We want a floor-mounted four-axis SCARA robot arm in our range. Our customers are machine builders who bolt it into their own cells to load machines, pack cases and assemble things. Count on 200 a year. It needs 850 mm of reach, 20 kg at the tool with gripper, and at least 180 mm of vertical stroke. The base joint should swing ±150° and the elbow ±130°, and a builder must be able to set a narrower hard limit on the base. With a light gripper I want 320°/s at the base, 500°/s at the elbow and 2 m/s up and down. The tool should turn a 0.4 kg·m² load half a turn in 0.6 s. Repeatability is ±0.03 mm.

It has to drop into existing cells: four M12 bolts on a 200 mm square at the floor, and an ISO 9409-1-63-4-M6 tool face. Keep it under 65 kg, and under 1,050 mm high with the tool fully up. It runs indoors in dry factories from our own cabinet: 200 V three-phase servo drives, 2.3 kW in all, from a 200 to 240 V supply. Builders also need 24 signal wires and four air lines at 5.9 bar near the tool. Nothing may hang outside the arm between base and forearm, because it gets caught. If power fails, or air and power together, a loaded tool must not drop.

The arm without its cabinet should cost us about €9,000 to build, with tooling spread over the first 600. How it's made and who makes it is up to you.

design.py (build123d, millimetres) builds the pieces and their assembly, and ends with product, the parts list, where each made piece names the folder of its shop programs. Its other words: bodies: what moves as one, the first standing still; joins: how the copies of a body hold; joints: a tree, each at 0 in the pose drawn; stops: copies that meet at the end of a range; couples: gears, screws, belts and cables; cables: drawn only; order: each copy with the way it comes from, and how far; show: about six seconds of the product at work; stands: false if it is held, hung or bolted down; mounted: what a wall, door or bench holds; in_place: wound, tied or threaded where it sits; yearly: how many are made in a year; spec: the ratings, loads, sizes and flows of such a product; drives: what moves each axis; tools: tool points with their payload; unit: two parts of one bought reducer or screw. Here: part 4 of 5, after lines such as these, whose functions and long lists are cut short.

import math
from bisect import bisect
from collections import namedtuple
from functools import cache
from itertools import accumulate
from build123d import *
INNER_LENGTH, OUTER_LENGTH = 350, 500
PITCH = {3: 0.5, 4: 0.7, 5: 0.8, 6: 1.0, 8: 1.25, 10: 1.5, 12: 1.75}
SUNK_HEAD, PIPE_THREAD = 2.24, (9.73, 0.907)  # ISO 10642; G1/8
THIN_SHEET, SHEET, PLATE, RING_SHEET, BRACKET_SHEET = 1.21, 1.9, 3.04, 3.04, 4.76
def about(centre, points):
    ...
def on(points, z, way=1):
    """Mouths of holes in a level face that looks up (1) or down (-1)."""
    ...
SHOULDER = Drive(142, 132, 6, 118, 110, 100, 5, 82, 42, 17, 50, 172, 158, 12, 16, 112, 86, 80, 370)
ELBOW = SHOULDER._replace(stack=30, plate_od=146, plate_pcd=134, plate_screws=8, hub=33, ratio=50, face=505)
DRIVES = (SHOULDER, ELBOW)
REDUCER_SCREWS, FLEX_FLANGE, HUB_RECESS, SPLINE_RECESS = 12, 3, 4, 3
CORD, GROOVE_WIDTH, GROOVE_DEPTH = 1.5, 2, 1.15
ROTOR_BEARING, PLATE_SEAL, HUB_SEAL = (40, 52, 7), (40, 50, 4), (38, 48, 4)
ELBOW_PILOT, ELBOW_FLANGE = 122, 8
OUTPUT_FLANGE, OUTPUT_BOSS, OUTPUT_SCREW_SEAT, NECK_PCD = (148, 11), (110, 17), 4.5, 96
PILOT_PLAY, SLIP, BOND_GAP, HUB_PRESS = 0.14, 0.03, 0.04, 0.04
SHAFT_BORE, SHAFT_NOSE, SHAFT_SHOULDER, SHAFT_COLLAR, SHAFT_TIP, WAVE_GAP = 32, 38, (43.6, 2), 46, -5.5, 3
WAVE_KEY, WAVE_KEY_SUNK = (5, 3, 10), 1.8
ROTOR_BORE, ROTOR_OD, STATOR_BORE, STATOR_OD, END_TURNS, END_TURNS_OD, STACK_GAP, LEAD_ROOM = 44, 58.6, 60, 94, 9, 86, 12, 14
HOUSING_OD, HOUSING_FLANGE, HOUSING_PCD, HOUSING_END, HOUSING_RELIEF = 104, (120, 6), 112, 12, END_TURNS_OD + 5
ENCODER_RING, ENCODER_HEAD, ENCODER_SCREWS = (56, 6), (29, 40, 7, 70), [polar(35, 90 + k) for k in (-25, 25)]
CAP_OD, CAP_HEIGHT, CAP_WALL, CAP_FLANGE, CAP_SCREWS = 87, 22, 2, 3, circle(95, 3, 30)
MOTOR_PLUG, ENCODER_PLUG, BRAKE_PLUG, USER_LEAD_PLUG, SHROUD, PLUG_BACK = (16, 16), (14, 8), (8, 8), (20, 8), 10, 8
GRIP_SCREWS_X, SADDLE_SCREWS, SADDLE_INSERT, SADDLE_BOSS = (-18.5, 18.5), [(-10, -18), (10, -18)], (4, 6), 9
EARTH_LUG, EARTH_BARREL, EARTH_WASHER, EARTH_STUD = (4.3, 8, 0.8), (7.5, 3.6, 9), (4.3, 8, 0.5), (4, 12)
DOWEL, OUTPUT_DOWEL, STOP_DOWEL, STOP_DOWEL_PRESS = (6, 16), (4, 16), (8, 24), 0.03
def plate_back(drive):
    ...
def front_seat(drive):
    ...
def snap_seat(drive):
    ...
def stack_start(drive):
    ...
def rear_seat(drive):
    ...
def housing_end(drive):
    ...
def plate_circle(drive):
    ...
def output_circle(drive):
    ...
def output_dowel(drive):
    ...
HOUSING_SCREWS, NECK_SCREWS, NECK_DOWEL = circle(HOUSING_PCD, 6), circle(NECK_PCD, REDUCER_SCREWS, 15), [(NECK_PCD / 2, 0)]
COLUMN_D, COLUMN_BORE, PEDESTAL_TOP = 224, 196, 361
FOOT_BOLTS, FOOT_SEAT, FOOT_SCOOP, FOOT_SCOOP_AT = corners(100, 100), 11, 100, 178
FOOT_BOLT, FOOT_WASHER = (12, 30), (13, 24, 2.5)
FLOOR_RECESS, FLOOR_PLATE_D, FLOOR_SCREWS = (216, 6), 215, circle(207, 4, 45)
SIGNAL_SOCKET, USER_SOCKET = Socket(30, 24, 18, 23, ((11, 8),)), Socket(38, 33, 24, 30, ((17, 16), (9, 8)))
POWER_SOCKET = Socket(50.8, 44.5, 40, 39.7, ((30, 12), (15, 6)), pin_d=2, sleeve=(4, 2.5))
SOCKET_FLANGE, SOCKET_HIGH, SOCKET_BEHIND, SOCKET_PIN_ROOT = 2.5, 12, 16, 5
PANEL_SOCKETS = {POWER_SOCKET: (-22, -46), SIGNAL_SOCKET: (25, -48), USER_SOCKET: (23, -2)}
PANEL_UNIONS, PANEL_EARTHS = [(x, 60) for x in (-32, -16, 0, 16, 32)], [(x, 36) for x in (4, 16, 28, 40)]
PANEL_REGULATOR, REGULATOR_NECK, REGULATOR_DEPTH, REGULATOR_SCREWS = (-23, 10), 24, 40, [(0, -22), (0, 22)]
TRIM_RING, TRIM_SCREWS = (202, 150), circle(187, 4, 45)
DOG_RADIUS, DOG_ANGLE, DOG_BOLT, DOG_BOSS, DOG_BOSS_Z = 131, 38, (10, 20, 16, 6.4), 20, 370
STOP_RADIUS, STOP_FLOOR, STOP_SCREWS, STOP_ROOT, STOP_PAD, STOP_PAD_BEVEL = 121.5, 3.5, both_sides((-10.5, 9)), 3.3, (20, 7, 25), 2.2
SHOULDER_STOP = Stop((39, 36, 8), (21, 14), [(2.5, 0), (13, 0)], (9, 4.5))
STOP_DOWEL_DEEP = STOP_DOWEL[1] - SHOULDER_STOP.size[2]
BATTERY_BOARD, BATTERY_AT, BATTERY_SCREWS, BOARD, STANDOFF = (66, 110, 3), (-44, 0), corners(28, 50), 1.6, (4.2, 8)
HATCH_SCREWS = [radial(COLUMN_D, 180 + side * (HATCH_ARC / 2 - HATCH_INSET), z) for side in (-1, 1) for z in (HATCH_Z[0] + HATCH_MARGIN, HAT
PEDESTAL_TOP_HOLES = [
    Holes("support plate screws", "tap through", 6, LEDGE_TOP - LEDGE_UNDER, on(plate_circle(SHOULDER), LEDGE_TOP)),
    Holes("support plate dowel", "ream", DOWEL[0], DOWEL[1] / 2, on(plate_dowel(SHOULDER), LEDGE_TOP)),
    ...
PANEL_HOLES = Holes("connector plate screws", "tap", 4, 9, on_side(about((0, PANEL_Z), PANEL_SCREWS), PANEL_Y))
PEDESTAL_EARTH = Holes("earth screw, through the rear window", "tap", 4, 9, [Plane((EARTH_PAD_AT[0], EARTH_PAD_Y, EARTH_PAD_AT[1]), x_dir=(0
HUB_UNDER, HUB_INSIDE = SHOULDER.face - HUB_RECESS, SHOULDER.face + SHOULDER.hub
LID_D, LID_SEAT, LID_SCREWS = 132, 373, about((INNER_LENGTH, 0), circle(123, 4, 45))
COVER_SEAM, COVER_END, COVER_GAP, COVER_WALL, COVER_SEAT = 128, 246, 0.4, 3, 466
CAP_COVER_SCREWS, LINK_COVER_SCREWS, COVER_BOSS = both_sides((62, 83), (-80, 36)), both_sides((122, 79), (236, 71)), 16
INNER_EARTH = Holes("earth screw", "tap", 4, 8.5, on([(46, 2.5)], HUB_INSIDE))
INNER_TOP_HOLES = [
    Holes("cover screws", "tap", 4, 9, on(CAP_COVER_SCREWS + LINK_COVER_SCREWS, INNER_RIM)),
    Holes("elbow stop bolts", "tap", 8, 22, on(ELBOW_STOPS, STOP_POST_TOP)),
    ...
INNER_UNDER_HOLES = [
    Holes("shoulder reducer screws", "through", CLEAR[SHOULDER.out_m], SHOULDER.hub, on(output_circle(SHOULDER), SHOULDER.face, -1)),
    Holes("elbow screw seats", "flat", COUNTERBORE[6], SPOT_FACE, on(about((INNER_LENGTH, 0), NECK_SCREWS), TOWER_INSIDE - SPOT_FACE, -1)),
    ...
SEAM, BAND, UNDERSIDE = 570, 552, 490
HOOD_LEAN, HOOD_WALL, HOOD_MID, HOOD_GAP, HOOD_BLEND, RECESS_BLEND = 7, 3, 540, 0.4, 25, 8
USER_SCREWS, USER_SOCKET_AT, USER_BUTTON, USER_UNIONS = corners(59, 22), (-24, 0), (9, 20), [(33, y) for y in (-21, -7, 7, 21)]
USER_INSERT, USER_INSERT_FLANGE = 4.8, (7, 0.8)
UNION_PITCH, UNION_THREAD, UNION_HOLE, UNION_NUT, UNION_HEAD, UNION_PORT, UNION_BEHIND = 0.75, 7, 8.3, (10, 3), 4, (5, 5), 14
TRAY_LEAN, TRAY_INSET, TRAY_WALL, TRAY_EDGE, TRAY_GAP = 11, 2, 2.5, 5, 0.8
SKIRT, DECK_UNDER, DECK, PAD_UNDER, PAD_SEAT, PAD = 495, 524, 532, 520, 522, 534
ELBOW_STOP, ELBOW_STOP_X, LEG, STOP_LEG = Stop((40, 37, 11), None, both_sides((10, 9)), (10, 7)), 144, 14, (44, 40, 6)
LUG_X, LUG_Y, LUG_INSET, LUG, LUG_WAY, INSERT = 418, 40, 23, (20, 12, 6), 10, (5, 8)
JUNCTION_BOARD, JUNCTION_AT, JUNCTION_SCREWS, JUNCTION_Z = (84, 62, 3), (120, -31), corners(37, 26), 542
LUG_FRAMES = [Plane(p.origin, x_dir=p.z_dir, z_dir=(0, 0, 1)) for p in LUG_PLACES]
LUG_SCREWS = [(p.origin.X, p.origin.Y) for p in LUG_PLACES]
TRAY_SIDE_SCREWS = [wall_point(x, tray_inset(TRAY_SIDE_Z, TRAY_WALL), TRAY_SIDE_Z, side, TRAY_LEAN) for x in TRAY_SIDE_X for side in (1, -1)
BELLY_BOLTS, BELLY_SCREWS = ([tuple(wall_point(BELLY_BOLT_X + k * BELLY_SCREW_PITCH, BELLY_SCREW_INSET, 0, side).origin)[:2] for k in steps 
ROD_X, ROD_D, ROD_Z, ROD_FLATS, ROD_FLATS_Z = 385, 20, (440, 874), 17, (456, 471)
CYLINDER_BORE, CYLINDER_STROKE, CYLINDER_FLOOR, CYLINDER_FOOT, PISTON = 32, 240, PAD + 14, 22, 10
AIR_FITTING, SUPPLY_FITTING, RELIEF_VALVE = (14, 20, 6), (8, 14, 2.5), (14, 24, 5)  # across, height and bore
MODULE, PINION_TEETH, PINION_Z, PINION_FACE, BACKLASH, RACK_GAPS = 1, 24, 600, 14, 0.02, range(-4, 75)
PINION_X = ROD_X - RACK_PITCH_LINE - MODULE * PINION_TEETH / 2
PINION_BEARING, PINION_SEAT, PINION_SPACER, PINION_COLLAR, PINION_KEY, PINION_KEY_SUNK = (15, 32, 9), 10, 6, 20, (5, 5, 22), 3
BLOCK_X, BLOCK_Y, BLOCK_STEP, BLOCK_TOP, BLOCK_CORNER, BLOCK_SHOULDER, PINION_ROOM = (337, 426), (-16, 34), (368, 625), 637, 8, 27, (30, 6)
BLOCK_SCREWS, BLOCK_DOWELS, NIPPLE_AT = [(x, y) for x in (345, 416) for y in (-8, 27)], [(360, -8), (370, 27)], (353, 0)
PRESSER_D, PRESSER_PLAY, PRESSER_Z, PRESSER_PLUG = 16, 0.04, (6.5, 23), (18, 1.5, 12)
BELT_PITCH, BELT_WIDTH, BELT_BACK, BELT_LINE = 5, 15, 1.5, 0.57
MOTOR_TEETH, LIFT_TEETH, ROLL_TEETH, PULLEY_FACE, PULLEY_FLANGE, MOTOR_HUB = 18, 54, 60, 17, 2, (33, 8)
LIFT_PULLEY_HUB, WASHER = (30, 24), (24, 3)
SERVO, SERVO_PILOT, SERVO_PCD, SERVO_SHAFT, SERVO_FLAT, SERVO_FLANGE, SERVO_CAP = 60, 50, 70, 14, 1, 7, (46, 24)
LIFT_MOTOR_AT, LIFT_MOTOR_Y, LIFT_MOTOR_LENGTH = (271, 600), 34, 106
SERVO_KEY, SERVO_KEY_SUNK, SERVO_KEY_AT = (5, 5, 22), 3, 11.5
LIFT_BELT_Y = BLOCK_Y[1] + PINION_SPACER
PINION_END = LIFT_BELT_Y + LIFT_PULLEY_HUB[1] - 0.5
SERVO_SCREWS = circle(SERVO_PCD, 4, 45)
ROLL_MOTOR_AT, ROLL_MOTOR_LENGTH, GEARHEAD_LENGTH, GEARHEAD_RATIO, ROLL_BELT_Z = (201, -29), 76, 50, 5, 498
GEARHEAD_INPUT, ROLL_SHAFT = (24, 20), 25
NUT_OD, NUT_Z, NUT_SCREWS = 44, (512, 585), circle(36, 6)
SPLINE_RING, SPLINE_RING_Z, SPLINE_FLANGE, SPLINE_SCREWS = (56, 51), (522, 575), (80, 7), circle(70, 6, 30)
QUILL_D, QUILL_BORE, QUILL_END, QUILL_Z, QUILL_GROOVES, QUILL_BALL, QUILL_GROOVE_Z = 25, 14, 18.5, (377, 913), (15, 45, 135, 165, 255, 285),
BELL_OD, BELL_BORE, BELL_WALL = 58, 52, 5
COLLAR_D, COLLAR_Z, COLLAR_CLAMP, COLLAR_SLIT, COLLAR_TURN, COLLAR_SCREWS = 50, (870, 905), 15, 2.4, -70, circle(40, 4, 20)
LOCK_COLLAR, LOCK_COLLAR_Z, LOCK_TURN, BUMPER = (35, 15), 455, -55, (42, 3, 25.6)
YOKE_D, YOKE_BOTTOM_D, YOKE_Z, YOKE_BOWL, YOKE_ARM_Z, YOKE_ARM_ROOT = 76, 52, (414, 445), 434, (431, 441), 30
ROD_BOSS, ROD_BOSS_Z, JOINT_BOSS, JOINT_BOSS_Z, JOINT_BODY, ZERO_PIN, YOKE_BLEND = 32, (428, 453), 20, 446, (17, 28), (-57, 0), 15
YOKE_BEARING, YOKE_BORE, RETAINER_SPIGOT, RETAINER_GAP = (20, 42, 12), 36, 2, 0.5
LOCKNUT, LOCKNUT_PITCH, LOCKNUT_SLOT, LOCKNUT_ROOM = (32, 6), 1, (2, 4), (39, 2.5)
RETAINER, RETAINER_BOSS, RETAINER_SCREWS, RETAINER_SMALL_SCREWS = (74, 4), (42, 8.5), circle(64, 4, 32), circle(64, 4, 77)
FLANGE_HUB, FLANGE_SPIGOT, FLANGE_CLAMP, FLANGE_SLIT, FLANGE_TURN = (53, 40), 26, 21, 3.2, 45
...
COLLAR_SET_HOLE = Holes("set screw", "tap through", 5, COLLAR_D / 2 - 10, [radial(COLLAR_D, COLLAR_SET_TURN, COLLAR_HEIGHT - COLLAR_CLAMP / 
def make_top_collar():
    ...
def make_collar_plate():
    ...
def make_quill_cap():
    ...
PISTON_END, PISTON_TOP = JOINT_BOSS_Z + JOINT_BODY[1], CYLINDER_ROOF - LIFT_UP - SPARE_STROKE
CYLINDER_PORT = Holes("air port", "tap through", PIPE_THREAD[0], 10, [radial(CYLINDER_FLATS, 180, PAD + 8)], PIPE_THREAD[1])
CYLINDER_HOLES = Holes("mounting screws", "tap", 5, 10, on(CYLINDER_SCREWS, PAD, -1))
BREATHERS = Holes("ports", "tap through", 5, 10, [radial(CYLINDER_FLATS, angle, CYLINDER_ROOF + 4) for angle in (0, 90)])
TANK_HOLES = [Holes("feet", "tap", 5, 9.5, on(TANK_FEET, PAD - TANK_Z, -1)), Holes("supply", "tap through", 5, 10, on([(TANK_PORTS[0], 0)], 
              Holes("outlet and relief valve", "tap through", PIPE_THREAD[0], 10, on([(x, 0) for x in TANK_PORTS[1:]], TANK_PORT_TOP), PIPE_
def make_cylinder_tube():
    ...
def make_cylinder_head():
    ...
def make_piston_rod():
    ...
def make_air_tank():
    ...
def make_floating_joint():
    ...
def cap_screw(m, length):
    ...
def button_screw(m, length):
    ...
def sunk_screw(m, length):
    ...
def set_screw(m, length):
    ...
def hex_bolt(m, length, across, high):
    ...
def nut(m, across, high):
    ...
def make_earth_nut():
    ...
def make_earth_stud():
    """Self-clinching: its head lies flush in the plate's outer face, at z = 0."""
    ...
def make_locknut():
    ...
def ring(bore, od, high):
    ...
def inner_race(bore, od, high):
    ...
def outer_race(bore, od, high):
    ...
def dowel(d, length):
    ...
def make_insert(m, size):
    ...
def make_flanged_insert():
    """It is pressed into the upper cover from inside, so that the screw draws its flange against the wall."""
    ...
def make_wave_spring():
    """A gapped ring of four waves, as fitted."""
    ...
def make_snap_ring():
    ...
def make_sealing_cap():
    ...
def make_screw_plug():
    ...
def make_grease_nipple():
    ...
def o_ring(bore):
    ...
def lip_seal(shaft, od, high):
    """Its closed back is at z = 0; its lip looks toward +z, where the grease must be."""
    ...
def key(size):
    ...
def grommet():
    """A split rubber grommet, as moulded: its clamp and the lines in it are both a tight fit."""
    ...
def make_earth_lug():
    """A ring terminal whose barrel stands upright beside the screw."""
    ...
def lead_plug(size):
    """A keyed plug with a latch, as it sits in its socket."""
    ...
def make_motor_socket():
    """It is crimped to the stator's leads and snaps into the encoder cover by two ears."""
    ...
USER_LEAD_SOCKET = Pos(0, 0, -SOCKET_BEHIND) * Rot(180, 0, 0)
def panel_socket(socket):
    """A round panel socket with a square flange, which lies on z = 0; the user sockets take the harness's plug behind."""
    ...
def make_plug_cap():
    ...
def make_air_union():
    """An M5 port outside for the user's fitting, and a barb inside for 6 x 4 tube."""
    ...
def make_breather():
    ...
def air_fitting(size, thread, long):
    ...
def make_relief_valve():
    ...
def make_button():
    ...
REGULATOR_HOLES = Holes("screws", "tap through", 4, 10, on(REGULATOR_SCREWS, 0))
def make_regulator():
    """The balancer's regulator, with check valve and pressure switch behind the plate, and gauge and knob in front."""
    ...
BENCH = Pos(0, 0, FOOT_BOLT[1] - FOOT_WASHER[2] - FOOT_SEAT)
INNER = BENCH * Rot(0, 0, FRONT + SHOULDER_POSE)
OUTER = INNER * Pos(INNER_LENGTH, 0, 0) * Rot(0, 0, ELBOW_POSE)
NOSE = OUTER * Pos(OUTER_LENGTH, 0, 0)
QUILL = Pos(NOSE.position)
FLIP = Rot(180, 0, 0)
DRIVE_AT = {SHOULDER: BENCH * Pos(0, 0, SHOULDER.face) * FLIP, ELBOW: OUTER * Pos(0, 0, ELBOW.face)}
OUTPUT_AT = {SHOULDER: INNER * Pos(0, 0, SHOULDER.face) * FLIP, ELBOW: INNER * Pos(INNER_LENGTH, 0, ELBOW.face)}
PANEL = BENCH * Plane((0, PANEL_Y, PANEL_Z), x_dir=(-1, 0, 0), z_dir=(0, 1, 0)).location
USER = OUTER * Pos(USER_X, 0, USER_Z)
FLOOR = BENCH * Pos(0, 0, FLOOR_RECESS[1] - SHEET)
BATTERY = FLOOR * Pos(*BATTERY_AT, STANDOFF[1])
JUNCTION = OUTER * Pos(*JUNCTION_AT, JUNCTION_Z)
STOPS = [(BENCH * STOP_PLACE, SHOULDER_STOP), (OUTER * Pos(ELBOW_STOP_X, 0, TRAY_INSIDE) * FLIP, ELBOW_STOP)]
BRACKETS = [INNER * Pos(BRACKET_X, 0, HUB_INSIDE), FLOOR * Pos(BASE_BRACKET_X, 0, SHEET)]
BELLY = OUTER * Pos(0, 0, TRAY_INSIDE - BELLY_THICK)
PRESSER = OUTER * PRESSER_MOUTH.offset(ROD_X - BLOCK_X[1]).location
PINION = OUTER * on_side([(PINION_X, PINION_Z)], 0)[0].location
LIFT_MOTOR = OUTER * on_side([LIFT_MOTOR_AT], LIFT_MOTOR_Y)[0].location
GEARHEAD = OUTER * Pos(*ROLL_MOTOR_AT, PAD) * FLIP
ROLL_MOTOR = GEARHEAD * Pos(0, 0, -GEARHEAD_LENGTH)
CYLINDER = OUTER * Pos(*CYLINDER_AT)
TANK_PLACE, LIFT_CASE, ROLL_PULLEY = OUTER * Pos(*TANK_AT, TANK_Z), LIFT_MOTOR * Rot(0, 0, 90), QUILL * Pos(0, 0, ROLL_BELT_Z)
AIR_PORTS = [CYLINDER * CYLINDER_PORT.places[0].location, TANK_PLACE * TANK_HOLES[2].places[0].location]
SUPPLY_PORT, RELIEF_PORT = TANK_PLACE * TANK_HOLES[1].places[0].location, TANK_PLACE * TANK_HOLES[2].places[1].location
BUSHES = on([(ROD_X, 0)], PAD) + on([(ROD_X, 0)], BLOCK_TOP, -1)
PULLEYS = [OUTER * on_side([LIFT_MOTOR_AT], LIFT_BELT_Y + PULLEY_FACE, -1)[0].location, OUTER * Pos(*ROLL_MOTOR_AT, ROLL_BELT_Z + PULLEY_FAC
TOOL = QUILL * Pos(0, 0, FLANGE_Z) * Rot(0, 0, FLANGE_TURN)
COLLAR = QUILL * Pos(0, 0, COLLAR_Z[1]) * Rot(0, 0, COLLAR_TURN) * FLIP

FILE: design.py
LOCK = QUILL * Pos(0, 0, LOCK_COLLAR_Z) * Rot(0, 0, LOCK_TURN)
SOCKETS = [(PANEL * Pos(*p, PLATE), socket) for socket, p in PANEL_SOCKETS.items()] + [(USER * Pos(*USER_SOCKET_AT, PLATE), USER_SOCKET)]
# Where the leads are plugged in: shoulder, elbow, lift and roll; the user cable at the pedestal and at the outer link
DRIVE_ENDS = [DRIVE_AT[d] * Pos(0, 0, housing_end(d)) for d in DRIVES]
SERVOS = [(LIFT_CASE, servo_sockets(LIFT_MOTOR_LENGTH, True)), (ROLL_MOTOR, servo_sockets(ROLL_MOTOR_LENGTH))]
MOTOR_PLUGS = [end * MOTOR_SOCKET for end in DRIVE_ENDS] + [case * sockets[MOTOR_PLUG] for case, sockets in SERVOS]
ENCODER_PLUGS = [end * ENCODER_SOCKET for end in DRIVE_ENDS] + [case * sockets[ENCODER_PLUG] for case, sockets in SERVOS]
BRAKE_PLUG_AT, USER_PLUGS = LIFT_CASE * SERVOS[0][1][BRAKE_PLUG], [place * USER_LEAD_SOCKET for place, _ in SOCKETS[2:]]
PINION_SEATS = (PINION_SEAT, PINION_SEAT + PINION_BEARING[2] + PINION_SPACER)
STUD_LUGS = [PANEL * Pos(*stud) * FLIP * Rot(0, 0, 90) for stud in PANEL_EARTHS]
CASTING_LUGS = [frame * holes.places[0].location for frame, holes in ((BENCH, PEDESTAL_EARTH), (INNER, INNER_EARTH), (OUTER, FRAME_EARTH))]
LIFT_KEY_Z, ROLL_KEY_Z = LIFT_BELT_Y + PULLEY_FACE + MOTOR_HUB[1] - SERVO_KEY_AT - LIFT_MOTOR_Y, PAD - ROLL_BELT_Z - PULLEY_FACE - MOTOR_HUB[1] + SERVO_KEY_AT
GRIPS = [place * BRACKET_GRIP.location for place in BRACKETS] + [DRIVE_ENDS[1] * Pos(0, 0, CAP_HEIGHT)]
EARTH_STACK = EARTH_LUG[2] + EARTH_WASHER[2]


def fitted(piece, frame, places, lift=0):
    """Copies of a piece at the mouths of holes, lifted by what they clamp."""
    return [frame * place.offset(lift).location * piece for place in places]


def in_drives(piece, height):
    """One copy in each drive, at height(drive) along it."""
    return [DRIVE_AT[d] * Pos(0, 0, height(d)) * piece for d in DRIVES]


def rotor_bearings(piece):
    return [DRIVE_AT[d] * Pos(0, 0, z) * piece for d in DRIVES for z in (front_seat(d), rear_seat(d))]


if __name__ == "__main__":
    stop_pad, bush, motor_pulley, motor_flange, lug, bumper = make_stop_pad(), make_rod_bush(), make_motor_pulley(), make_motor_pulley_flange(), make_cover_lug(), make_bumper()
    harness_bracket, harness_grommet, union, motor_socket, spacer, fitting = make_harness_bracket(), grommet(), make_air_union(), make_motor_socket(), make_inner_spacer(), air_fitting(AIR_FITTING, PIPE_THREAD[0], 5)
    hub_seal, standoff, panel_nut, earth_lug = lip_seal(*HUB_SEAL), ring(3, *STANDOFF), nut(8, *UNION_NUT), make_earth_lug()
    clamp_saddle, clamp_cap, earth_nut = make_clamp_saddle(), make_clamp_cap(), make_earth_nut()
    assembly = Compound(children=[
        BENCH * make_pedestal(),  # Pedestal-1
        *fitted(ring(*FOOT_WASHER), BENCH, on(FOOT_BOLTS, FOOT_SEAT)),  # Foot washer
        *fitted(cap_screw(*FOOT_BOLT), BENCH, on(FOOT_BOLTS, FOOT_SEAT), FOOT_WASHER[2]),  # Foot bolt
        BENCH * make_side_hatch(),  # Side hatch-1
        *fitted(button_screw(4, 8), BENCH, HATCH_SCREWS, THIN_SHEET),  # Hatch screw
        FLOOR * make_floor_plate(),  # Floor plate-1
        *fitted(button_screw(4, 8), FLOOR, on(FLOOR_SCREWS, 0, -1)),  # Floor plate screw
        *fitted(standoff, FLOOR, on(about(BATTERY_AT, BATTERY_SCREWS), 0)),  # Standoff
        BATTERY * make_battery_board(),  # Battery board-1
        *fitted(cap_screw(3, 6), BATTERY, on(BATTERY_SCREWS, BOARD)),  # Battery board screw
        PANEL * make_connector_plate(),  # Connector plate-1
        *fitted(button_screw(4, 10), BENCH, PANEL_HOLES.places, PLATE),  # Connector plate screw
        SOCKETS[0][0] * panel_socket(POWER_SOCKET),  # Power socket-1
        SOCKETS[1][0] * panel_socket(SIGNAL_SOCKET),  # Signal socket-1
        *[place * panel_socket(socket) for place, socket in SOCKETS[2:]],  # User socket
        *[s for place, socket in SOCKETS for s in fitted(button_screw(3, 6), place, on(socket_screws(socket), SOCKET_FLANGE))],  # Socket screw
        *[place * lead_plug(USER_LEAD_PLUG) for place in USER_PLUGS],  # User plug
        *[place * motor_socket for place in MOTOR_PLUGS[:2]],  # Motor socket
        *[place * lead_plug(MOTOR_PLUG) for place in MOTOR_PLUGS],  # Motor plug
        *[place * lead_plug(ENCODER_PLUG) for place in ENCODER_PLUGS],  # Encoder plug
        BRAKE_PLUG_AT * lead_plug(BRAKE_PLUG),  # Brake plug-1
        *fitted(union, PANEL, on(PANEL_UNIONS, PLATE)) + fitted(union, USER, on(USER_UNIONS, PLATE)),  # Air union
        *fitted(panel_nut, PANEL, on(PANEL_UNIONS, 0, -1)) + fitted(panel_nut, USER, on([*USER_UNIONS, USER_BUTTON], 0, -1)),  # Panel nut
        PANEL * Pos(*PANEL_REGULATOR) * make_regulator(),  # Regulator-1
        *fitted(button_screw(4, 10), PANEL, on(about(PANEL_REGULATOR, REGULATOR_SCREWS), PLATE)),  # Regulator screw
        *fitted(make_earth_stud(), PANEL, on(PANEL_EARTHS, PLATE, -1)),  # Earth stud
        *[place * earth_lug for place in STUD_LUGS + CASTING_LUGS],  # Earth lug
        *[place * Pos(0, 0, EARTH_LUG[2]) * ring(*EARTH_WASHER) for place in STUD_LUGS + CASTING_LUGS],  # Earth washer
        *[place * Pos(0, 0, EARTH_STACK) * earth_nut for place in STUD_LUGS],  # Earth nut
        *[place * Pos(0, 0, EARTH_STACK) * cap_screw(4, 8) for place in CASTING_LUGS],  # Earth screw
        BENCH * Pos(0, 0, PEDESTAL_TOP) * make_trim_ring(),  # Trim ring-1
        *fitted(sunk_screw(3, 8), BENCH, on(TRIM_SCREWS, PEDESTAL_TOP + RING_SHEET)),  # Trim ring screw
        STOPS[0][0] * make_stop_block(),  # Stop block-1
        STOPS[1][0] * make_elbow_stop_block(),  # Elbow stop block-1
        *fitted(stop_pad, STOPS[0][0], pad_places(SHOULDER_STOP)),  # Stop pad
        *fitted(make_elbow_stop_pad(), STOPS[1][0], pad_places(ELBOW_STOP)),  # Elbow stop pad
        *[s for place, _ in STOPS for s in fitted(cap_screw(8, 16), place, on(STOP_SCREWS, STOP_FLOOR))],  # Stop block screw
        *[p for place, stop in STOPS for p in fitted(dowel(*STOP_DOWEL), place, on(stop.dowels, -STOP_DOWEL_DEEP))],  # Stop dowel

        DRIVE_AT[SHOULDER] * make_shoulder_plate(),  # Shoulder plate-1
        DRIVE_AT[SHOULDER] * make_shoulder_housing(),  # Shoulder housing-1
        DRIVE_AT[SHOULDER] * make_shoulder_shaft(),  # Shoulder shaft-1
        DRIVE_AT[SHOULDER] * make_stator(SHOULDER),  # Shoulder stator-1
        DRIVE_AT[SHOULDER] * Pos(0, 0, stack_start(SHOULDER)) * ring(ROTOR_BORE, ROTOR_OD, SHOULDER.stack),  # Shoulder rotor-1
        DRIVE_AT[SHOULDER] * make_wave_generator(SHOULDER),  # Shoulder wave generator-1
        DRIVE_AT[SHOULDER] * make_circular_spline(SHOULDER),  # Shoulder circular spline-1
        DRIVE_AT[SHOULDER] * make_output_inner_ring(SHOULDER),  # Shoulder bearing inner ring-1
        OUTPUT_AT[SHOULDER] * make_output_outer_ring(SHOULDER),  # Shoulder bearing outer ring-1
        OUTPUT_AT[SHOULDER] * make_flexspline(SHOULDER),  # Shoulder flexspline-1
        OUTPUT_AT[SHOULDER] * make_shoulder_sleeve(),  # Shoulder sleeve-1
        DRIVE_AT[SHOULDER] * Pos(0, 0, SHOULDER.width + GROOVE_DEPTH / 2) * o_ring(SHOULDER.spline_ring),  # Shoulder plate O-ring-1
        OUTPUT_AT[SHOULDER] * Pos(0, 0, -GROOVE_DEPTH / 2) * o_ring(SHOULDER.out_ring),  # Shoulder hub O-ring-1
        *fitted(cap_screw(5, 35), DRIVE_AT[SHOULDER], plate_holes(SHOULDER)[1].places, -plate_holes(SHOULDER)[1].depth),  # Shoulder spline screw
        *fitted(cap_screw(6, 30), INNER, on(output_circle(SHOULDER), HUB_INSIDE)),  # Shoulder output screw

        *fitted(cap_screw(6, 30), BENCH, on(plate_circle(SHOULDER), SHOULDER.face - SHOULDER.width + SPLINE_RECESS)),  # Shoulder plate screw
        DRIVE_AT[ELBOW] * make_elbow_plate(),  # Elbow plate-1
        DRIVE_AT[ELBOW] * make_elbow_housing(),  # Elbow housing-1
        DRIVE_AT[ELBOW] * make_elbow_shaft(),  # Elbow shaft-1
        DRIVE_AT[ELBOW] * make_stator(ELBOW),  # Elbow stator-1
        DRIVE_AT[ELBOW] * Pos(0, 0, stack_start(ELBOW)) * ring(ROTOR_BORE, ROTOR_OD, ELBOW.stack),  # Elbow rotor-1
        DRIVE_AT[ELBOW] * make_wave_generator(ELBOW),  # Elbow wave generator-1
        DRIVE_AT[ELBOW] * make_circular_spline(ELBOW),  # Elbow circular spline-1
        DRIVE_AT[ELBOW] * make_output_inner_ring(ELBOW),  # Elbow bearing inner ring-1
        OUTPUT_AT[ELBOW] * make_output_outer_ring(ELBOW),  # Elbow bearing outer ring-1
        OUTPUT_AT[ELBOW] * make_flexspline(ELBOW),  # Elbow flexspline-1
        OUTPUT_AT[ELBOW] * make_elbow_output_flange(),  # Elbow output flange-1
        OUTPUT_AT[ELBOW] * make_elbow_sleeve(),  # Elbow sleeve-1
        DRIVE_AT[ELBOW] * Pos(0, 0, ELBOW.width + GROOVE_DEPTH / 2) * o_ring(ELBOW.spline_ring),  # Elbow plate O-ring-1
        OUTPUT_AT[ELBOW] * Pos(0, 0, -GROOVE_DEPTH / 2) * o_ring(ELBOW.out_ring),  # Elbow hub O-ring-1
        *fitted(cap_screw(5, 35), DRIVE_AT[ELBOW], plate_holes(ELBOW)[1].places, -plate_holes(ELBOW)[1].depth),  # Elbow spline screw
        *fitted(cap_screw(6, 25), OUTPUT_AT[ELBOW], on(output_circle(ELBOW), -OUTPUT_SCREW_SEAT, -1)),  # Elbow output screw
        *fitted(cap_screw(6, 25), INNER, INNER_UNDER_HOLES[1].places, -INNER_UNDER_HOLES[1].depth),  # Elbow flange screw
        *fitted(cap_screw(6, 25), OUTER, FRAME_TOP_HOLES[0].places, ELBOW_FLANGE),  # Elbow plate screw
        *rotor_bearings(inner_race(*ROTOR_BEARING)),  # Rotor bearing inner
        *rotor_bearings(outer_race(*ROTOR_BEARING)),  # Rotor bearing outer
        *in_drives(make_snap_ring(), snap_seat),  # Rotor snap ring
        *in_drives(make_wave_spring(), lambda d: rear_seat(d) + ROTOR_BEARING[2]),  # Wave spring
        *[DRIVE_AT[d] * Pos(0, 0, d.width + PLATE_SEAL[2]) * FLIP * lip_seal(*PLATE_SEAL) for d in DRIVES],  # Plate seal
        *[OUTPUT_AT[d] * Pos(0, 0, -HUB_SEAL[2]) * hub_seal for d in DRIVES],  # Hub seal
        *[DRIVE_AT[d] * Pos(SHAFT_NOSE / 2 - WAVE_KEY_SUNK, 0, key_middle(d)) * key(WAVE_KEY) for d in DRIVES],  # Wave generator key
        *[s for d in DRIVES for s in fitted(cap_screw(4, 12), DRIVE_AT[d], on(HOUSING_SCREWS, plate_back(d) + HOUSING_FLANGE[1]))],  # Housing screw
        *in_drives(ring(SHAFT_NOSE + BOND_GAP, *ENCODER_RING), lambda d: housing_end(d) + 1),  # Encoder ring
        *in_drives(make_encoder_head(), housing_end),  # Encoder head
        *[s for d in DRIVES for s in fitted(cap_screw(3, 14), DRIVE_AT[d], on(ENCODER_SCREWS, housing_end(d) + ENCODER_HEAD[2]))],  # Encoder head screw
        *in_drives(make_encoder_cover(), housing_end),  # Encoder cover
        *[s for d in DRIVES for s in fitted(cap_screw(3, 8), DRIVE_AT[d], on(CAP_SCREWS, housing_end(d) + CAP_FLANGE))],  # Encoder cover screw
        *[s for d in DRIVES for s in fitted(cap_screw(4, 10), OUTPUT_AT[d], sleeve_holes(d).places)],  # Sleeve screw
        *[place * harness_grommet for place in GRIPS],  # Harness grommet
        *[place * clamp_saddle for place in GRIPS],  # Clamp saddle
        *[place * clamp_cap for place in GRIPS],  # Clamp cap
        *[s for place in GRIPS for s in fitted(cap_screw(4, 30), place, GRIP_CAP_HOLES.places)],  # Clamp screw
        *[s for place in GRIPS for s in fitted(cap_screw(3, 14), place, SADDLE_FOOT_HOLES.places)],  # Saddle screw
        *fitted(make_insert(3, SADDLE_INSERT), GRIPS[2], on(SADDLE_SCREWS, 0)),  # Saddle insert
        *[p for d in DRIVES for p in fitted(dowel(*OUTPUT_DOWEL), OUTPUT_AT[d], on(output_dowel(d), 0), -OUTPUT_DOWEL[1] / 2)],  # Output dowel
        *fitted(dowel(*OUTPUT_DOWEL), OUTPUT_AT[ELBOW], on(NECK_DOWEL, -OUTPUT_BOSS[1]), -OUTPUT_DOWEL[1] / 2),  # Neck dowel
        *fitted(dowel(*DOWEL), BENCH, PEDESTAL_TOP_HOLES[1].places, -DOWEL[1] / 2) + fitted(dowel(*DOWEL), OUTER, FRAME_TOP_HOLES[1].places, -DOWEL[1] / 2),  # Dowel

        INNER * make_inner_link(),  # Inner link-1
        INNER * make_shoulder_cover(),  # Shoulder cover-1
        INNER * make_link_cover(),  # Link cover-1
        *fitted(button_screw(4, 16), INNER, on(CAP_COVER_SCREWS + LINK_COVER_SCREWS, COVER_SEAT)),  # Link cover screw
        INNER * Pos(INNER_LENGTH, 0, LID_SEAT - THIN_SHEET) * make_elbow_lid(),  # Elbow lid-1
        *fitted(button_screw(3, 6), INNER, on(LID_SCREWS, LID_SEAT, -1), THIN_SHEET),  # Lid screw
        *[place * harness_bracket for place in BRACKETS],  # Harness bracket
        *fitted(cap_screw(3, 8), INNER, INNER_TOP_HOLES[3].places, SHEET),  # Harness bracket screw
        *fitted(cap_screw(3, 5), FLOOR, FLOOR_TAPS.places, SHEET),  # Base bracket screw
        *fitted(hex_bolt(*DOG_BOLT), INNER, INNER_UNDER_HOLES[4].places),  # Shoulder dog bolt
        *fitted(cap_screw(8, 20), INNER, INNER_TOP_HOLES[1].places),  # Elbow stop bolt

        OUTER * make_outer_frame(),  # Outer frame-1
        OUTER * make_upper_cover(),  # Upper cover-1
        *[OUTER * frame.location * lug for frame in LUG_FRAMES],  # Cover lug
        *fitted(make_insert(4, INSERT), OUTER, on(LUG_SCREWS, SEAM, -1)),  # Lug insert
        *fitted(cap_screw(4, 50), OUTER, FRAME_UNDER_HOLES[0].places, -FRAME_UNDER_HOLES[0].depth),  # Upper cover screw
        OUTER * make_lower_cover(),  # Lower cover-1
        *fitted(button_screw(4, 10), OUTER, TRAY_SIDE_SCREWS, TRAY_WALL),  # Lower cover screw
        OUTER * make_belt_cover(),  # Belt cover-1
        *fitted(button_screw(4, 10), OUTER, BELT_COVER_HOLES[0].places),  # Belt cover screw
        BELLY * make_belly_plate(),  # Belly plate-1
        *fitted(button_screw(5, 16), BELLY, on(BELLY_BOLTS, 0, -1)),  # Belly plate bolt
        *fitted(sunk_screw(5, 16), BELLY, on(BELLY_SCREWS, 0, -1)),  # Belly plate screw
        USER * make_user_plate(),  # User plate-1
        *fitted(button_screw(3, 8), USER, on(USER_SCREWS, PLATE)),  # User plate screw
        *fitted(make_flanged_insert(), USER, on(USER_SCREWS, -HOOD_WALL, -1)),  # User plate insert
        SOCKETS[3][0] * make_plug_cap(),  # Socket cap-1
        USER * Pos(*USER_BUTTON, PLATE) * make_button(),  # Brake release button-1
        JUNCTION * make_junction_board(),  # Junction board-1
        *fitted(cap_screw(3, 6), JUNCTION, on(JUNCTION_SCREWS, BOARD)),  # Junction board screw

        OUTER * make_rack_housing(),  # Rack housing-1
        *fitted(cap_screw(6, 25), OUTER, on(BLOCK_SCREWS, PAD_SEAT, -1)),  # Rack housing screw
        *fitted(bush, OUTER, BUSHES),  # Rod bush
        *fitted(make_rod_wiper(), OUTER, BUSHES, WIPER_Z),  # Rod wiper
        PRESSER * make_rack_presser(),  # Rack presser-1
        PRESSER * Pos(0, 0, PRESSER_SEAT) * make_presser_spring(),  # Presser spring-1
        OUTER * PRESSER_MOUTH.location * make_screw_plug(),  # Presser plug-1
        PINION * Pos(0, 0, BLOCK_Y[0]) * FLIP * make_sealing_cap(),  # Sealing cap-1
        OUTER * NIPPLE_HOLE.places[0].location * make_grease_nipple(),  # Grease nipple-1
        OUTER * Pos(ROD_X, 0, ROD_Z[0]) * make_rack_rod(),  # Rack rod-1
        PINION * make_pinion_shaft(),  # Pinion shaft-1
        *[PINION * Pos(0, 0, z) * inner_race(*PINION_BEARING) for z in PINION_SEATS],  # Pinion bearing inner
        *[PINION * Pos(0, 0, z) * outer_race(*PINION_BEARING) for z in PINION_SEATS],  # Pinion bearing outer
        *[PINION * Pos(0, 0, z + PINION_BEARING[2]) * spacer for z in PINION_SEATS],  # Inner spacer
        PINION * Pos(0, 0, PINION_SEAT + PINION_BEARING[2]) * make_outer_spacer(),  # Outer spacer-1
        PINION * Pos(0, 0, BLOCK_Y[1]) * make_bearing_cap(),  # Bearing cap-1
        *fitted(button_screw(3, 8), OUTER, BLOCK_CAP_HOLES.places, PLATE),  # Bearing cap screw
        PINION * Pos(PINION_BEARING[0] / 2 - PINION_KEY_SUNK, 0, PINION_KEY_Z) * key(PINION_KEY),  # Pinion key-1
        PINION * Pos(0, 0, LIFT_BELT_Y) * make_lift_pulley(),  # Lift pulley-1
        PINION * Pos(0, 0, PINION_END + 0.5) * make_pulley_washer(),  # Pulley washer-1
        *fitted(button_screw(5, 14), PINION, PINION_HOLE.places, 0.5 + WASHER[1]),  # Lift pulley screw
        OUTER * Pos(LIFT_MOTOR_AT[0], 0, PAD) * Rot(0, 0, 90) * make_lift_bracket(),  # Lift motor bracket-1
        *fitted(ring(4.3, 9, 0.8), OUTER, on(LIFT_SLOTS, PAD_SEAT, -1)),  # Lift bracket washer
        *fitted(cap_screw(4, 18), OUTER, on(LIFT_SLOTS, PAD_SEAT, -1), 0.8),  # Lift bracket screw
        LIFT_CASE * make_servo(LIFT_MOTOR_LENGTH, True),  # Lift motor-1
        LIFT_MOTOR * make_servo_shaft(40, 31, LIFT_KEY_Z),  # Lift motor shaft-1
        *fitted(cap_screw(4, 12), LIFT_MOTOR, on(SERVO_SCREWS, -SERVO_FLANGE, -1)),  # Lift motor screw
        OUTER * Plane.XZ.offset(-LIFT_BELT_Y - 1 - BELT_WIDTH).location * belt((*LIFT_MOTOR_AT, MOTOR_TEETH), (PINION_X, PINION_Z, LIFT_TEETH)),  # Lift belt-1
        *[place * motor_pulley for place in PULLEYS],  # Motor pulley
        *[place * Pos(0, 0, PULLEY_FACE) * motor_flange for place in PULLEYS],  # Motor pulley flange
        *[place * Pos(SERVO_SHAFT / 2 - SERVO_KEY_SUNK, 0, z) * key(SERVO_KEY) for place, z in ((LIFT_MOTOR, LIFT_KEY_Z), (GEARHEAD, ROLL_KEY_Z))],  # Pulley key
        *[s for place in PULLEYS for s in fitted(set_screw(4, 6), place, MOTOR_PULLEY_HOLES.places, 6 - MOTOR_PULLEY_HOLES.depth)],  # Pulley set screw
        CYLINDER * make_cylinder_tube(),  # Balancer tube-1
        CYLINDER * make_cylinder_head(),  # Balancer head-1
        CYLINDER * make_piston_rod(),  # Balancer rod-1
        *fitted(cap_screw(5, 20), OUTER, on(BALANCER_SCREWS, PAD_SEAT, -1)),  # Balancer screw
        *fitted(make_breather(), CYLINDER, BREATHERS.places),  # Breather
        *[port * fitting for port in AIR_PORTS],  # Balancer fitting
        TANK_PLACE * make_air_tank(),  # Air tank-1
        *fitted(cap_screw(5, 20), OUTER, on(TANK_SCREWS, PAD_SEAT, -1)),  # Air tank screw
        SUPPLY_PORT * air_fitting(SUPPLY_FITTING, 5, 4),  # Supply fitting-1
        RELIEF_PORT * make_relief_valve(),  # Relief valve-1
        CYLINDER * Pos(0, 0, JOINT_BOSS_Z) * make_floating_joint(),  # Floating joint-1

        GEARHEAD * make_gearhead(),  # Gearhead-1
        GEARHEAD * make_gearhead_input(),  # Gearhead input-1
        GEARHEAD * make_servo_shaft(GEARHEAD_INPUT[1], PAD - ROLL_BELT_Z, ROLL_KEY_Z),  # Gearhead shaft-1
        *fitted(ring(5.3, 10, 1), OUTER, on(ROLL_SLOTS, PAD_SEAT, -1)),  # Gearhead washer
        *fitted(cap_screw(5, 20), OUTER, on(ROLL_SLOTS, PAD_SEAT, -1), 1),  # Gearhead screw
        ROLL_MOTOR * make_servo(ROLL_MOTOR_LENGTH),  # Roll motor-1
        ROLL_MOTOR * make_servo_shaft(40, ROLL_SHAFT),  # Roll motor shaft-1
        *fitted(cap_screw(4, 16), ROLL_MOTOR, on(SERVO_SCREWS, -SERVO_FLANGE, -1)),  # Roll motor screw
        OUTER * Pos(0, 0, ROLL_BELT_Z + 1) * belt((*ROLL_MOTOR_AT, MOTOR_TEETH), (OUTER_LENGTH, 0, ROLL_TEETH)),  # Roll belt-1
        ROLL_PULLEY * make_roll_pulley(),  # Roll pulley-1
        ROLL_PULLEY * Pos(0, 0, -THIN_SHEET) * make_roll_pulley_flange(),  # Roll pulley flange-1
        *fitted(button_screw(3, 8), ROLL_PULLEY, ROLL_PULLEY_HOLES[3].places, THIN_SHEET),  # Roll flange screw
        *fitted(cap_screw(3, 20), QUILL, on(NUT_SCREWS, ROLL_SCREW_SEAT, -1)),  # Roll pulley screw
        QUILL * make_spline_nut(),  # Spline nut-1
        NOSE * make_spline_ring(),  # Spline support ring-1
        NOSE * Pos(0, 0, PAD + SPLINE_FLANGE[1]) * make_stop_bell(),  # Stop bell-1
        *fitted(cap_screw(5, 25), NOSE, on(SPLINE_SCREWS, PAD + SPLINE_FLANGE[1] + BELL_WALL)),  # Spline screw

        QUILL * make_quill(),  # Quill-1
        QUILL * Pos(0, 0, QUILL_Z[1]) * make_quill_cap(),  # Quill cap-1
        COLLAR * make_top_collar(),  # Top collar-1
        *fitted(cap_screw(5, 25), COLLAR, COLLAR_SIDE_HOLES[1].places),  # Collar clamp screw
        *fitted(set_screw(5, 10), COLLAR, COLLAR_SET_HOLE.places, 10 - (COLLAR_D - QUILL_D) / 2 - DIMPLE[1]),  # Collar set screw
        COLLAR * Pos(0, 0, -THIN_SHEET) * make_collar_plate(),  # Collar plate-1
        *fitted(button_screw(3, 6), COLLAR, COLLAR_FACE_HOLES.places, THIN_SHEET),  # Hose bracket screw
        *[QUILL * Pos(0, 0, z) * bumper for z in (LOCK_COLLAR_Z + LOCK_COLLAR[1], COLLAR_Z[0] - BUMPER[1])],  # Bumper
        LOCK * make_lock_collar(),  # Lock collar-1
        *fitted(set_screw(5, 5), LOCK, LOCK_HOLES.places, 5 - (LOCK_COLLAR[0] - QUILL_D) / 2),  # Lock collar screw
        NOSE * make_yoke(),  # Yoke-1
        *[QUILL * Pos(0, 0, YOKE_SEAT + k * YOKE_BEARING[2]) * inner_race(*YOKE_BEARING) for k in range(2)],  # Yoke bearing inner
        *[QUILL * Pos(0, 0, YOKE_SEAT + k * YOKE_BEARING[2]) * outer_race(*YOKE_BEARING) for k in range(2)],  # Yoke bearing outer
        QUILL * Pos(0, 0, LOCKNUT_Z) * make_locknut(),  # Quill locknut-1
        NOSE * Pos(0, 0, RETAINER_Z) * make_retainer(),  # Retainer-1
        *fitted(cap_screw(4, 12), NOSE, on(RETAINER_SCREWS, RETAINER_Z), RETAINER[1]),  # Retainer screw
        *fitted(cap_screw(3, 10), NOSE, on(RETAINER_SMALL_SCREWS, RETAINER_Z), RETAINER[1]),  # Small retainer screw
        *fitted(cap_screw(8, 20), NOSE, YOKE_UNDER_HOLES[0].places, -YOKE_UNDER_HOLES[0].depth),  # Rack rod screw
        NOSE * Pos(*ZERO_PIN, YOKE_ARM_Z[0] + 2) * dowel(DOWEL[0], 40),  # Zero pin-1
        TOOL * make_tool_flange(),  # Tool flange-1
        *fitted(cap_screw(6, 25), TOOL, FLANGE_SIDE_HOLES[1].places),  # Flange clamp screw
        *fitted(set_screw(5, 16), TOOL, FLANGE_SIDE_HOLES[3].places, 16 - (FLANGE_HUB[0] - QUILL_END) / 2 - DIMPLE[1]),  # Flange set screw
    ])


# ---------------------------------------------------------------- product

UP, DOWN = [0, 0, 1], [0, 0, -1]
WHITE, BLACK = "#f1f1f3 paint", "blackened steel"


def copies(name, count=1, first=1):
    return [f"{name}-{k}" for k in range(first, first + count)]


def one(*names):
    return [f"{name}-1" for name in names]


def point(frame, *xyz):
    return [round(v, 3) for v in (frame * Pos(*xyz)).position]


def way(frame, *xyz):
    return [round(v, 6) for v in (frame * Pos(*xyz)).position - frame.position]


def put(names, source=UP, travel=60):
    return {"put": [names] if isinstance(names, str) else names, "from": source, "travel": travel}


def each(names, frame, places, travel=40):
    """Screws that each come along their own hole."""
    return [put(name, way(frame, *place.z_dir), travel) for name, place in zip(names, places)]


def group(name, first, *steps):
    return {"group": name, "steps": [{"put": [first] if isinstance(first, str) else first}, *steps]}


def made(material, finish, **more):
    return {"material": material, "finish": finish, **more}


def bought(name, finish="steel", **more):
    return {"bought": name, "finish": finish, **more}

def male(d, z0, z1, pitch=None):
    return {"male": True, "d": d, "pitch": pitch or PITCH[d], "from": [0, 0, z0], "to": [0, 0, z1]}


CAST, BAR, SHEET_STEEL = "aluminium A356", "aluminium 6061-T6", "steel DC01"
MADE = {
    "Pedestal": made(CAST, WHITE), "Side hatch": made(SHEET_STEEL, WHITE), "Floor plate": made(SHEET_STEEL, "zinc steel"), "Connector plate": made(SHEET_STEEL, WHITE),
    "Trim ring": made("stainless steel 304", "stainless steel"), "Stop block": made("steel C45", "zinc steel"), "Elbow stop block": made("steel C45", "zinc steel"), "Stop pad": made("PA6", "black plastic"), "Elbow stop pad": made("PA6", "black plastic"),
    "Battery board": made("FR4", "green"), "Junction board": made("FR4", "green"),
    "Shoulder plate": made(BAR, "aluminium"), "Shoulder housing": made(BAR, "aluminium"), "Shoulder shaft": made("alloy steel 42CrMo4", "steel"), "Shoulder sleeve": made("acetal (POM)", "white plastic"),
    "Elbow plate": made(BAR, "aluminium"), "Elbow housing": made(BAR, "aluminium"), "Elbow shaft": made("alloy steel 42CrMo4", "steel"), "Elbow sleeve": made("acetal (POM)", "white plastic"),
    "Encoder cover": made("PA12", "black plastic"),
    "Inner link": made(CAST, WHITE), "Shoulder cover": made("PA12", WHITE), "Link cover": made("PA12", WHITE), "Elbow lid": made(SHEET_STEEL, WHITE), "Harness bracket": made(SHEET_STEEL, "zinc steel"),
    "Outer frame": made(CAST, WHITE), "Upper cover": made("ABS", "#f4f4f4 plastic"), "Lower cover": made("ABS", "#f1f1f3 plastic"), "Belt cover": made("ABS", "#f1f1f3 plastic"),
    "Cover lug": made("PA12", "white plastic"), "User plate": made(SHEET_STEEL, WHITE), "Belly plate": made("aluminium 5052-H32", WHITE),
    "Rack housing": made(BAR, "aluminium"), "Rod bush": made("phosphor bronze", "bronze"), "Rack rod": made("steel C45", "#8f8c8e steel"), "Pinion shaft": made("case-hardening steel 16MnCr5", "steel"),
    "Inner spacer": made("free-cutting steel 11SMnPb30", BLACK), "Outer spacer": made("free-cutting steel 11SMnPb30", BLACK), "Pulley washer": made("free-cutting steel 11SMnPb30", BLACK),
    "Bearing cap": made(SHEET_STEEL, "zinc steel"), "Lift pulley": made(BAR, "aluminium"), "Motor pulley": made(BAR, "aluminium", set=True), "Roll pulley": made(BAR, "aluminium"),
    "Motor pulley flange": made(SHEET_STEEL, "zinc steel"), "Roll pulley flange": made(SHEET_STEEL, "zinc steel"), "Rack presser": made("phosphor bronze", "bronze"), "Presser spring": made("spring steel", "steel"),
    "Lift motor bracket": made("mild steel S235", "zinc steel"), "Stop bell": made(BAR, "aluminium"),
    "Quill cap": made("brass C360", "brass"), "Top collar": made(BAR, "aluminium"), "Bumper": made("rubber", "#c2b48c rubber"), "Lock collar": made("brass C360", "brass"),
    "Yoke": made(CAST, WHITE), "Retainer": made("free-cutting steel 11SMnPb30", "brass"), "Tool flange": made("steel C45", "nickel"),
    "Elbow output flange": made(BAR, "aluminium"), "Clamp saddle": made("aluminium 5052-H32", "aluminium"), "Clamp cap": made("aluminium 5052-H32", "aluminium"),
    "Rod wiper": made("felt", "light grey felt"), "Collar plate": made("aluminium 5052-H32", "aluminium"),
}
# Screws and the quill's locknut go in with medium threadlocker, but for the earth screws, which have lock washers, and those of covers, clamps and boards.
# The dog bolt and the elbow's stop bolts are of class 10.9, zinc flake coated
SCREWS = {
    "ISO4762 M12x30": ["Foot bolt"], "ISO4017 M10x20": ["Shoulder dog bolt"], "ISO4762 M8x16": ["Stop block screw"], "ISO4762 M8x20": ["Rack rod screw", "Elbow stop bolt"],
    "ISO4762 M6x30": ["Shoulder output screw", "Shoulder plate screw"], "ISO4762 M6x25": ["Rack housing screw", "Flange clamp screw", "Elbow output screw", "Elbow flange screw", "Elbow plate screw"],
    "ISO4762 M5x35": ["Shoulder spline screw", "Elbow spline screw"], "ISO4762 M5x25": ["Collar clamp screw", "Spline screw"], "ISO4762 M5x20": ["Gearhead screw", "Air tank screw", "Balancer screw"],
    "ISO4762 M4x18": ["Lift bracket screw"], "ISO4762 M4x16": ["Roll motor screw"],
    "ISO4762 M4x50": ["Upper cover screw"], "ISO4762 M4x30": ["Clamp screw"], "ISO4762 M4x12": ["Housing screw", "Lift motor screw", "Retainer screw"], "ISO4762 M4x10": ["Sleeve screw"],
    "ISO4762 M4x8": ["Earth screw"], "ISO4762 M3x20": ["Roll pulley screw"], "ISO4762 M3x14": ["Encoder head screw", "Saddle screw"], "ISO4762 M3x10": ["Small retainer screw"],
    "ISO4762 M3x8": ["Encoder cover screw", "Harness bracket screw"],
    "ISO4762 M3x6": ["Battery board screw", "Junction board screw"], "ISO4762 M3x5": ["Base bracket screw"], "ISO10642 M5x16": ["Belly plate screw"], "ISO10642 M3x8": ["Trim ring screw"],
    "ISO7380 M5x16": ["Belly plate bolt"], "ISO7380 M5x14": ["Lift pulley screw"],
    "ISO7380 M4x16": ["Link cover screw"], "ISO7380 M4x10": ["Connector plate screw", "Regulator screw", "Lower cover screw", "Belt cover screw"], "ISO7380 M4x8": ["Hatch screw", "Floor plate screw"],
    "ISO7380 M3x8": ["Bearing cap screw", "User plate screw", "Roll flange screw"], "ISO7380 M3x6": ["Lid screw", "Hose bracket screw", "Socket screw"],
    "ISO4026 M4x6": ["Pulley set screw"], "ISO4026 M5x5": ["Lock collar screw"], "ISO4026 M5x10": ["Collar set screw"], "ISO4026 M5x16": ["Flange set screw"],
    "STUD M4x12": ["Earth stud"], "ISO10511 M4": ["Earth nut"], "ISO7089 M12": ["Foot washer"], "ISO7089 M5": ["Gearhead washer"], "ISO7089 M4": ["Lift bracket washer"],
    "ISO2338 4x16": ["Output dowel", "Neck dowel"], "ISO2338 6x16": ["Dowel"], "ISO2338 6x40": ["Zero pin"], "STANDOFF M3x8": ["Standoff"],
}
SCREW_FINISH = {
    **dict.fromkeys(("Link cover screw", "Lower cover screw", "Belt cover screw", "Belly plate bolt", "Belly plate screw", "Earth screw", "Hatch screw", "User plate screw", "Socket screw", "Hose bracket screw",
                     "Small retainer screw", "Trim ring screw", "Lid screw", "Zero pin", "Dowel", "Output dowel", "Neck dowel", "Standoff"), "stainless steel"),
    **dict.fromkeys(("Shoulder dog bolt", "Elbow stop bolt", "Earth stud", "Earth nut"), "zinc steel"),
}
SPLINE = "rotary ball spline 25 mm, hollow shaft 536 long with a turned and threaded end, with support bearing"
BALANCER = f"low-friction high-speed air cylinder with short covers, face mounted, bore {CYLINDER_BORE}, stroke {CYLINDER_STROKE}, 3 m/s, 0.7 MPa"
YOKE_PAIR = "angular contact ball bearing 7004-2RZ, one of a preloaded face-to-face pair"
LIFT_SERVO = "AC servo motor 200 V 400 W 1.27 N m 6000 rpm, with 24 V holding brake of 1.3 N m and absolute encoder"
ROLL_SERVO = "AC servo motor 200 V 300 W 0.95 N m 6000 rpm, with absolute encoder"
PLANETARY = "planetary gearbox 5:1, 60 mm frame"
ENCODER = "absolute ring encoder 20 bit, 5 V, battery backed"
BOUGHT = {
    "Power socket": bought("round panel socket, 40 mm shell, 18 sleeved pins, 600 V 20 A, keyed, earth pin leading", "#2b2b2b plastic", grams=80),
    "Signal socket": bought("round panel socket, 18 mm shell, 8 pins, 30 V 3 A, keyed", "#2b2b2b plastic", grams=25), "User socket": bought("round panel socket, 24 mm shell, 24 pins, 30 V 1 A, keyed", "#2b2b2b plastic", grams=45),
    "Motor socket": bought("keyed panel socket, 4 poles, 600 V 23 A", "white plastic", material="PA6", grams=6), "Motor plug": bought("keyed latching plug, 4 poles, 600 V 23 A", "white plastic", material="PA6", grams=6),
    "Encoder plug": bought("keyed latching plug, 5 poles, 50 V 1 A", "white plastic", material="PA6", grams=2), "Brake plug": bought("keyed latching plug, 2 poles, 50 V 3 A", "white plastic", material="PA6", grams=1),
    "User plug": bought("keyed latching plug, 24 poles, 50 V 1 A", "white plastic", material="PA6", grams=3),
    "User plate insert": bought("flanged knurled insert M3 for 3 mm plastic", "brass", grams=0.5, threads=[{**male(3, USER_INSERT_FLANGE[1], -HOOD_WALL), "male": False}]),
    "Socket cap": bought("dust cap for the user socket", "#2a6f9e plastic", material="TPE", grams=6),
    "Air union": bought("bulkhead air union M8 x 0.75, M5 port outside, barb for 6 x 4 tube inside", "nickel", grams=4,
                        threads=[male(8, 0, -UNION_THREAD, UNION_PITCH), {**male(UNION_PORT[0], UNION_HEAD, UNION_HEAD - UNION_PORT[1]), "male": False}]),
    "Panel nut": bought("panel nut M8 x 0.75, 10 across flats", "nickel", grams=1, threads=[{**male(8, UNION_NUT[1], 0, UNION_PITCH), "male": False}]),
    "Earth lug": bought("angled ring terminal M4, toothed, for 1 mm2 wire", "nickel", grams=1), "Earth washer": bought("serrated lock washer 4.3, DIN 6798 A", "zinc steel", grams=0.1),
    "Stop dowel": bought("hardened dowel pin 8x24, ISO 8734 A", material="bearing steel 100Cr6", grams=9),
    "Quill locknut": bought("bearing locknut KM4, M20 x 1", BLACK, grams=19, threads=[{**male(YOKE_BEARING[0], 0, LOCKNUT[1], LOCKNUT_PITCH), "male": False}]),
    "Wave spring": bought("bearing preload wave spring for a 52 bore, 3.5 free, 120 N at 2", material="spring steel", grams=2),
    "Rotor snap ring": bought("snap ring for shafts SW 40, DIN 9925", BLACK, material="spring steel", grams=3.4, flexible=True),
    "Regulator": bought("relieving air regulator 0.05 to 0.35 MPa with gauge, check valve and pressure switch", "dark grey plastic", grams=220, threads=threads_of(REGULATOR_HOLES)),
    "Brake release button": bought("push button 24 V 1 A, M8 x 0.75", "#e6dfc8 plastic", grams=4, threads=[male(8, 0, -UNION_THREAD, UNION_PITCH)]),
    "Rotor bearing inner": bought("ball bearing 6808-2RS", grams=13), "Rotor bearing outer": bought("ball bearing 6808-2RS", grams=20),
    "Pinion bearing inner": bought("ball bearing 6002-2RS", grams=11), "Pinion bearing outer": bought("ball bearing 6002-2RS", grams=19), "Yoke bearing inner": bought(YOKE_PAIR, grams=25), "Yoke bearing outer": bought(YOKE_PAIR, grams=43),
    "Sealing cap": bought("bore sealing cap 30x6", "black rubber", material="rubber NBR", grams=6),
    "Presser plug": bought("screw plug M18 x 1.5, DIN 908", BLACK, grams=32, threads=[male(PRESSER_PLUG[0], 0, -PRESSER_PLUG[2], PRESSER_PLUG[1])]),
    "Grease nipple": bought("grease nipple M6, DIN 71412 A", "zinc steel", grams=3, threads=[male(6, 0, -5.5)]),
    "Plate seal": bought("shaft seal 40x50x4", "black rubber", material="rubber NBR", grams=5), "Hub seal": bought("shaft seal 38x48x4", "black rubber", material="rubber NBR", grams=5),
    "Wave generator key": bought("parallel key 5x3x10, DIN 6885-3", grams=1), "Pinion key": bought("parallel key 5x5x22, DIN 6885 A", grams=4), "Pulley key": bought("parallel key 5x5x22, DIN 6885 A", grams=4),
    "Encoder ring": bought(ENCODER, grams=45), "Encoder head": bought(ENCODER, "green plastic", grams=12),
    "Harness grommet": bought("split rubber insert for a cable clamp, for 20 mm", "black rubber", material="rubber", grams=5), "Lug insert": bought("INSERT M4x8", "brass"), "Saddle insert": bought("INSERT M3x6", "brass"),
    "Lift motor": bought(LIFT_SERVO, "black paint", grams=1500), "Lift motor shaft": bought(LIFT_SERVO, grams=85),
    "Roll motor": bought(ROLL_SERVO, "black paint", grams=950), "Roll motor shaft": bought(ROLL_SERVO, grams=75),
    "Gearhead": bought(PLANETARY, "aluminium", grams=750, threads=threads_of(*GEARHEAD_HOLES)), "Gearhead input": bought(PLANETARY, grams=60), "Gearhead shaft": bought(PLANETARY, grams=65),
    "Lift belt": bought("high-torque timing belt HTD 375-5M-15, 535 N working pull", "black rubber", material="rubber", grams=24), "Roll belt": bought("high-torque timing belt HTD 800-5M-15, 535 N working pull", "black rubber", material="rubber", grams=50),
    "Balancer tube": bought(BALANCER, "#a59f96 steel", grams=280, threads=threads_of(CYLINDER_PORT, CYLINDER_HOLES)), "Balancer head": bought(BALANCER, "aluminium", grams=45, threads=threads_of(BREATHERS)),
    "Balancer rod": bought(BALANCER, "chrome", grams=300, threads=[male(8, PISTON_END, PISTON_END - 9)]), "Breather": bought("sintered air breather M5", "brass", grams=1, threads=[male(5, 0, -4)]),
    "Balancer fitting": bought("push-in air fitting G1/8 for 8 mm tube", "nickel", grams=10, threads=[male(PIPE_THREAD[0], 0, -5, PIPE_THREAD[1])]),
    "Supply fitting": bought("push-in air fitting M5 for 4 mm tube", "nickel", grams=3, threads=[male(5, 0, -4)]),
    "Relief valve": bought("air relief valve G1/8, 0.37 MPa, 400 l/min", "brass", grams=22, threads=[male(PIPE_THREAD[0], 0, -5, PIPE_THREAD[1])]),
    "Air tank": bought("air tank 0.4 l, 1 MPa", "aluminium", material=BAR, grams=170, threads=threads_of(*TANK_HOLES)),
    "Floating joint": bought("floating rod joint M8", BLACK, grams=40, threads=[male(8, 0, -12), {**male(8, JOINT_BODY[1], JOINT_BODY[1] - 11), "male": False}]),
    "Quill": bought(SPLINE, "chrome", grams=1280, threads=[male(YOKE_BEARING[0], *QUILL_THREAD, LOCKNUT_PITCH)]), "Spline nut": bought(SPLINE, grams=480, threads=threads_of(NUT_HOLES)), "Spline support ring": bought(SPLINE, grams=400),
}
for name, drive, watts, stator, rotor in (("Shoulder", SHOULDER, "1000 W 3.2 N m", 1900, 480), ("Elbow", ELBOW, "600 W 1.9 N m", 1200, 290)):
    reducer, motor = f"strain wave reducer, size 32, {drive.ratio}:1, silk hat, with crossed roller bearing", f"frameless servo motor 200 V {watts} 6000 rpm, potted windings"
    BOUGHT |= {
        f"{name} wave generator": bought(reducer, grams=330), f"{name} flexspline": bought(reducer, grams=300), f"{name} circular spline": bought(reducer, grams=600),
        f"{name} bearing inner ring": bought(reducer, grams=800, threads=threads_of(inner_ring_holes(drive))), f"{name} bearing outer ring": bought(reducer, grams=900, threads=threads_of(outer_ring_holes(drive))),
        f"{name} stator": bought(motor, "copper", grams=stator), f"{name} rotor": bought(motor, grams=rotor),
        f"{name} plate O-ring": bought(f"ORING {drive.spline_ring}x{CORD}", "black rubber"), f"{name} hub O-ring": bought(f"ORING {drive.out_ring}x{CORD}", "black rubber"),
    }

Joint = namedtuple("Joint", "fixed rotor output joins groups closing")
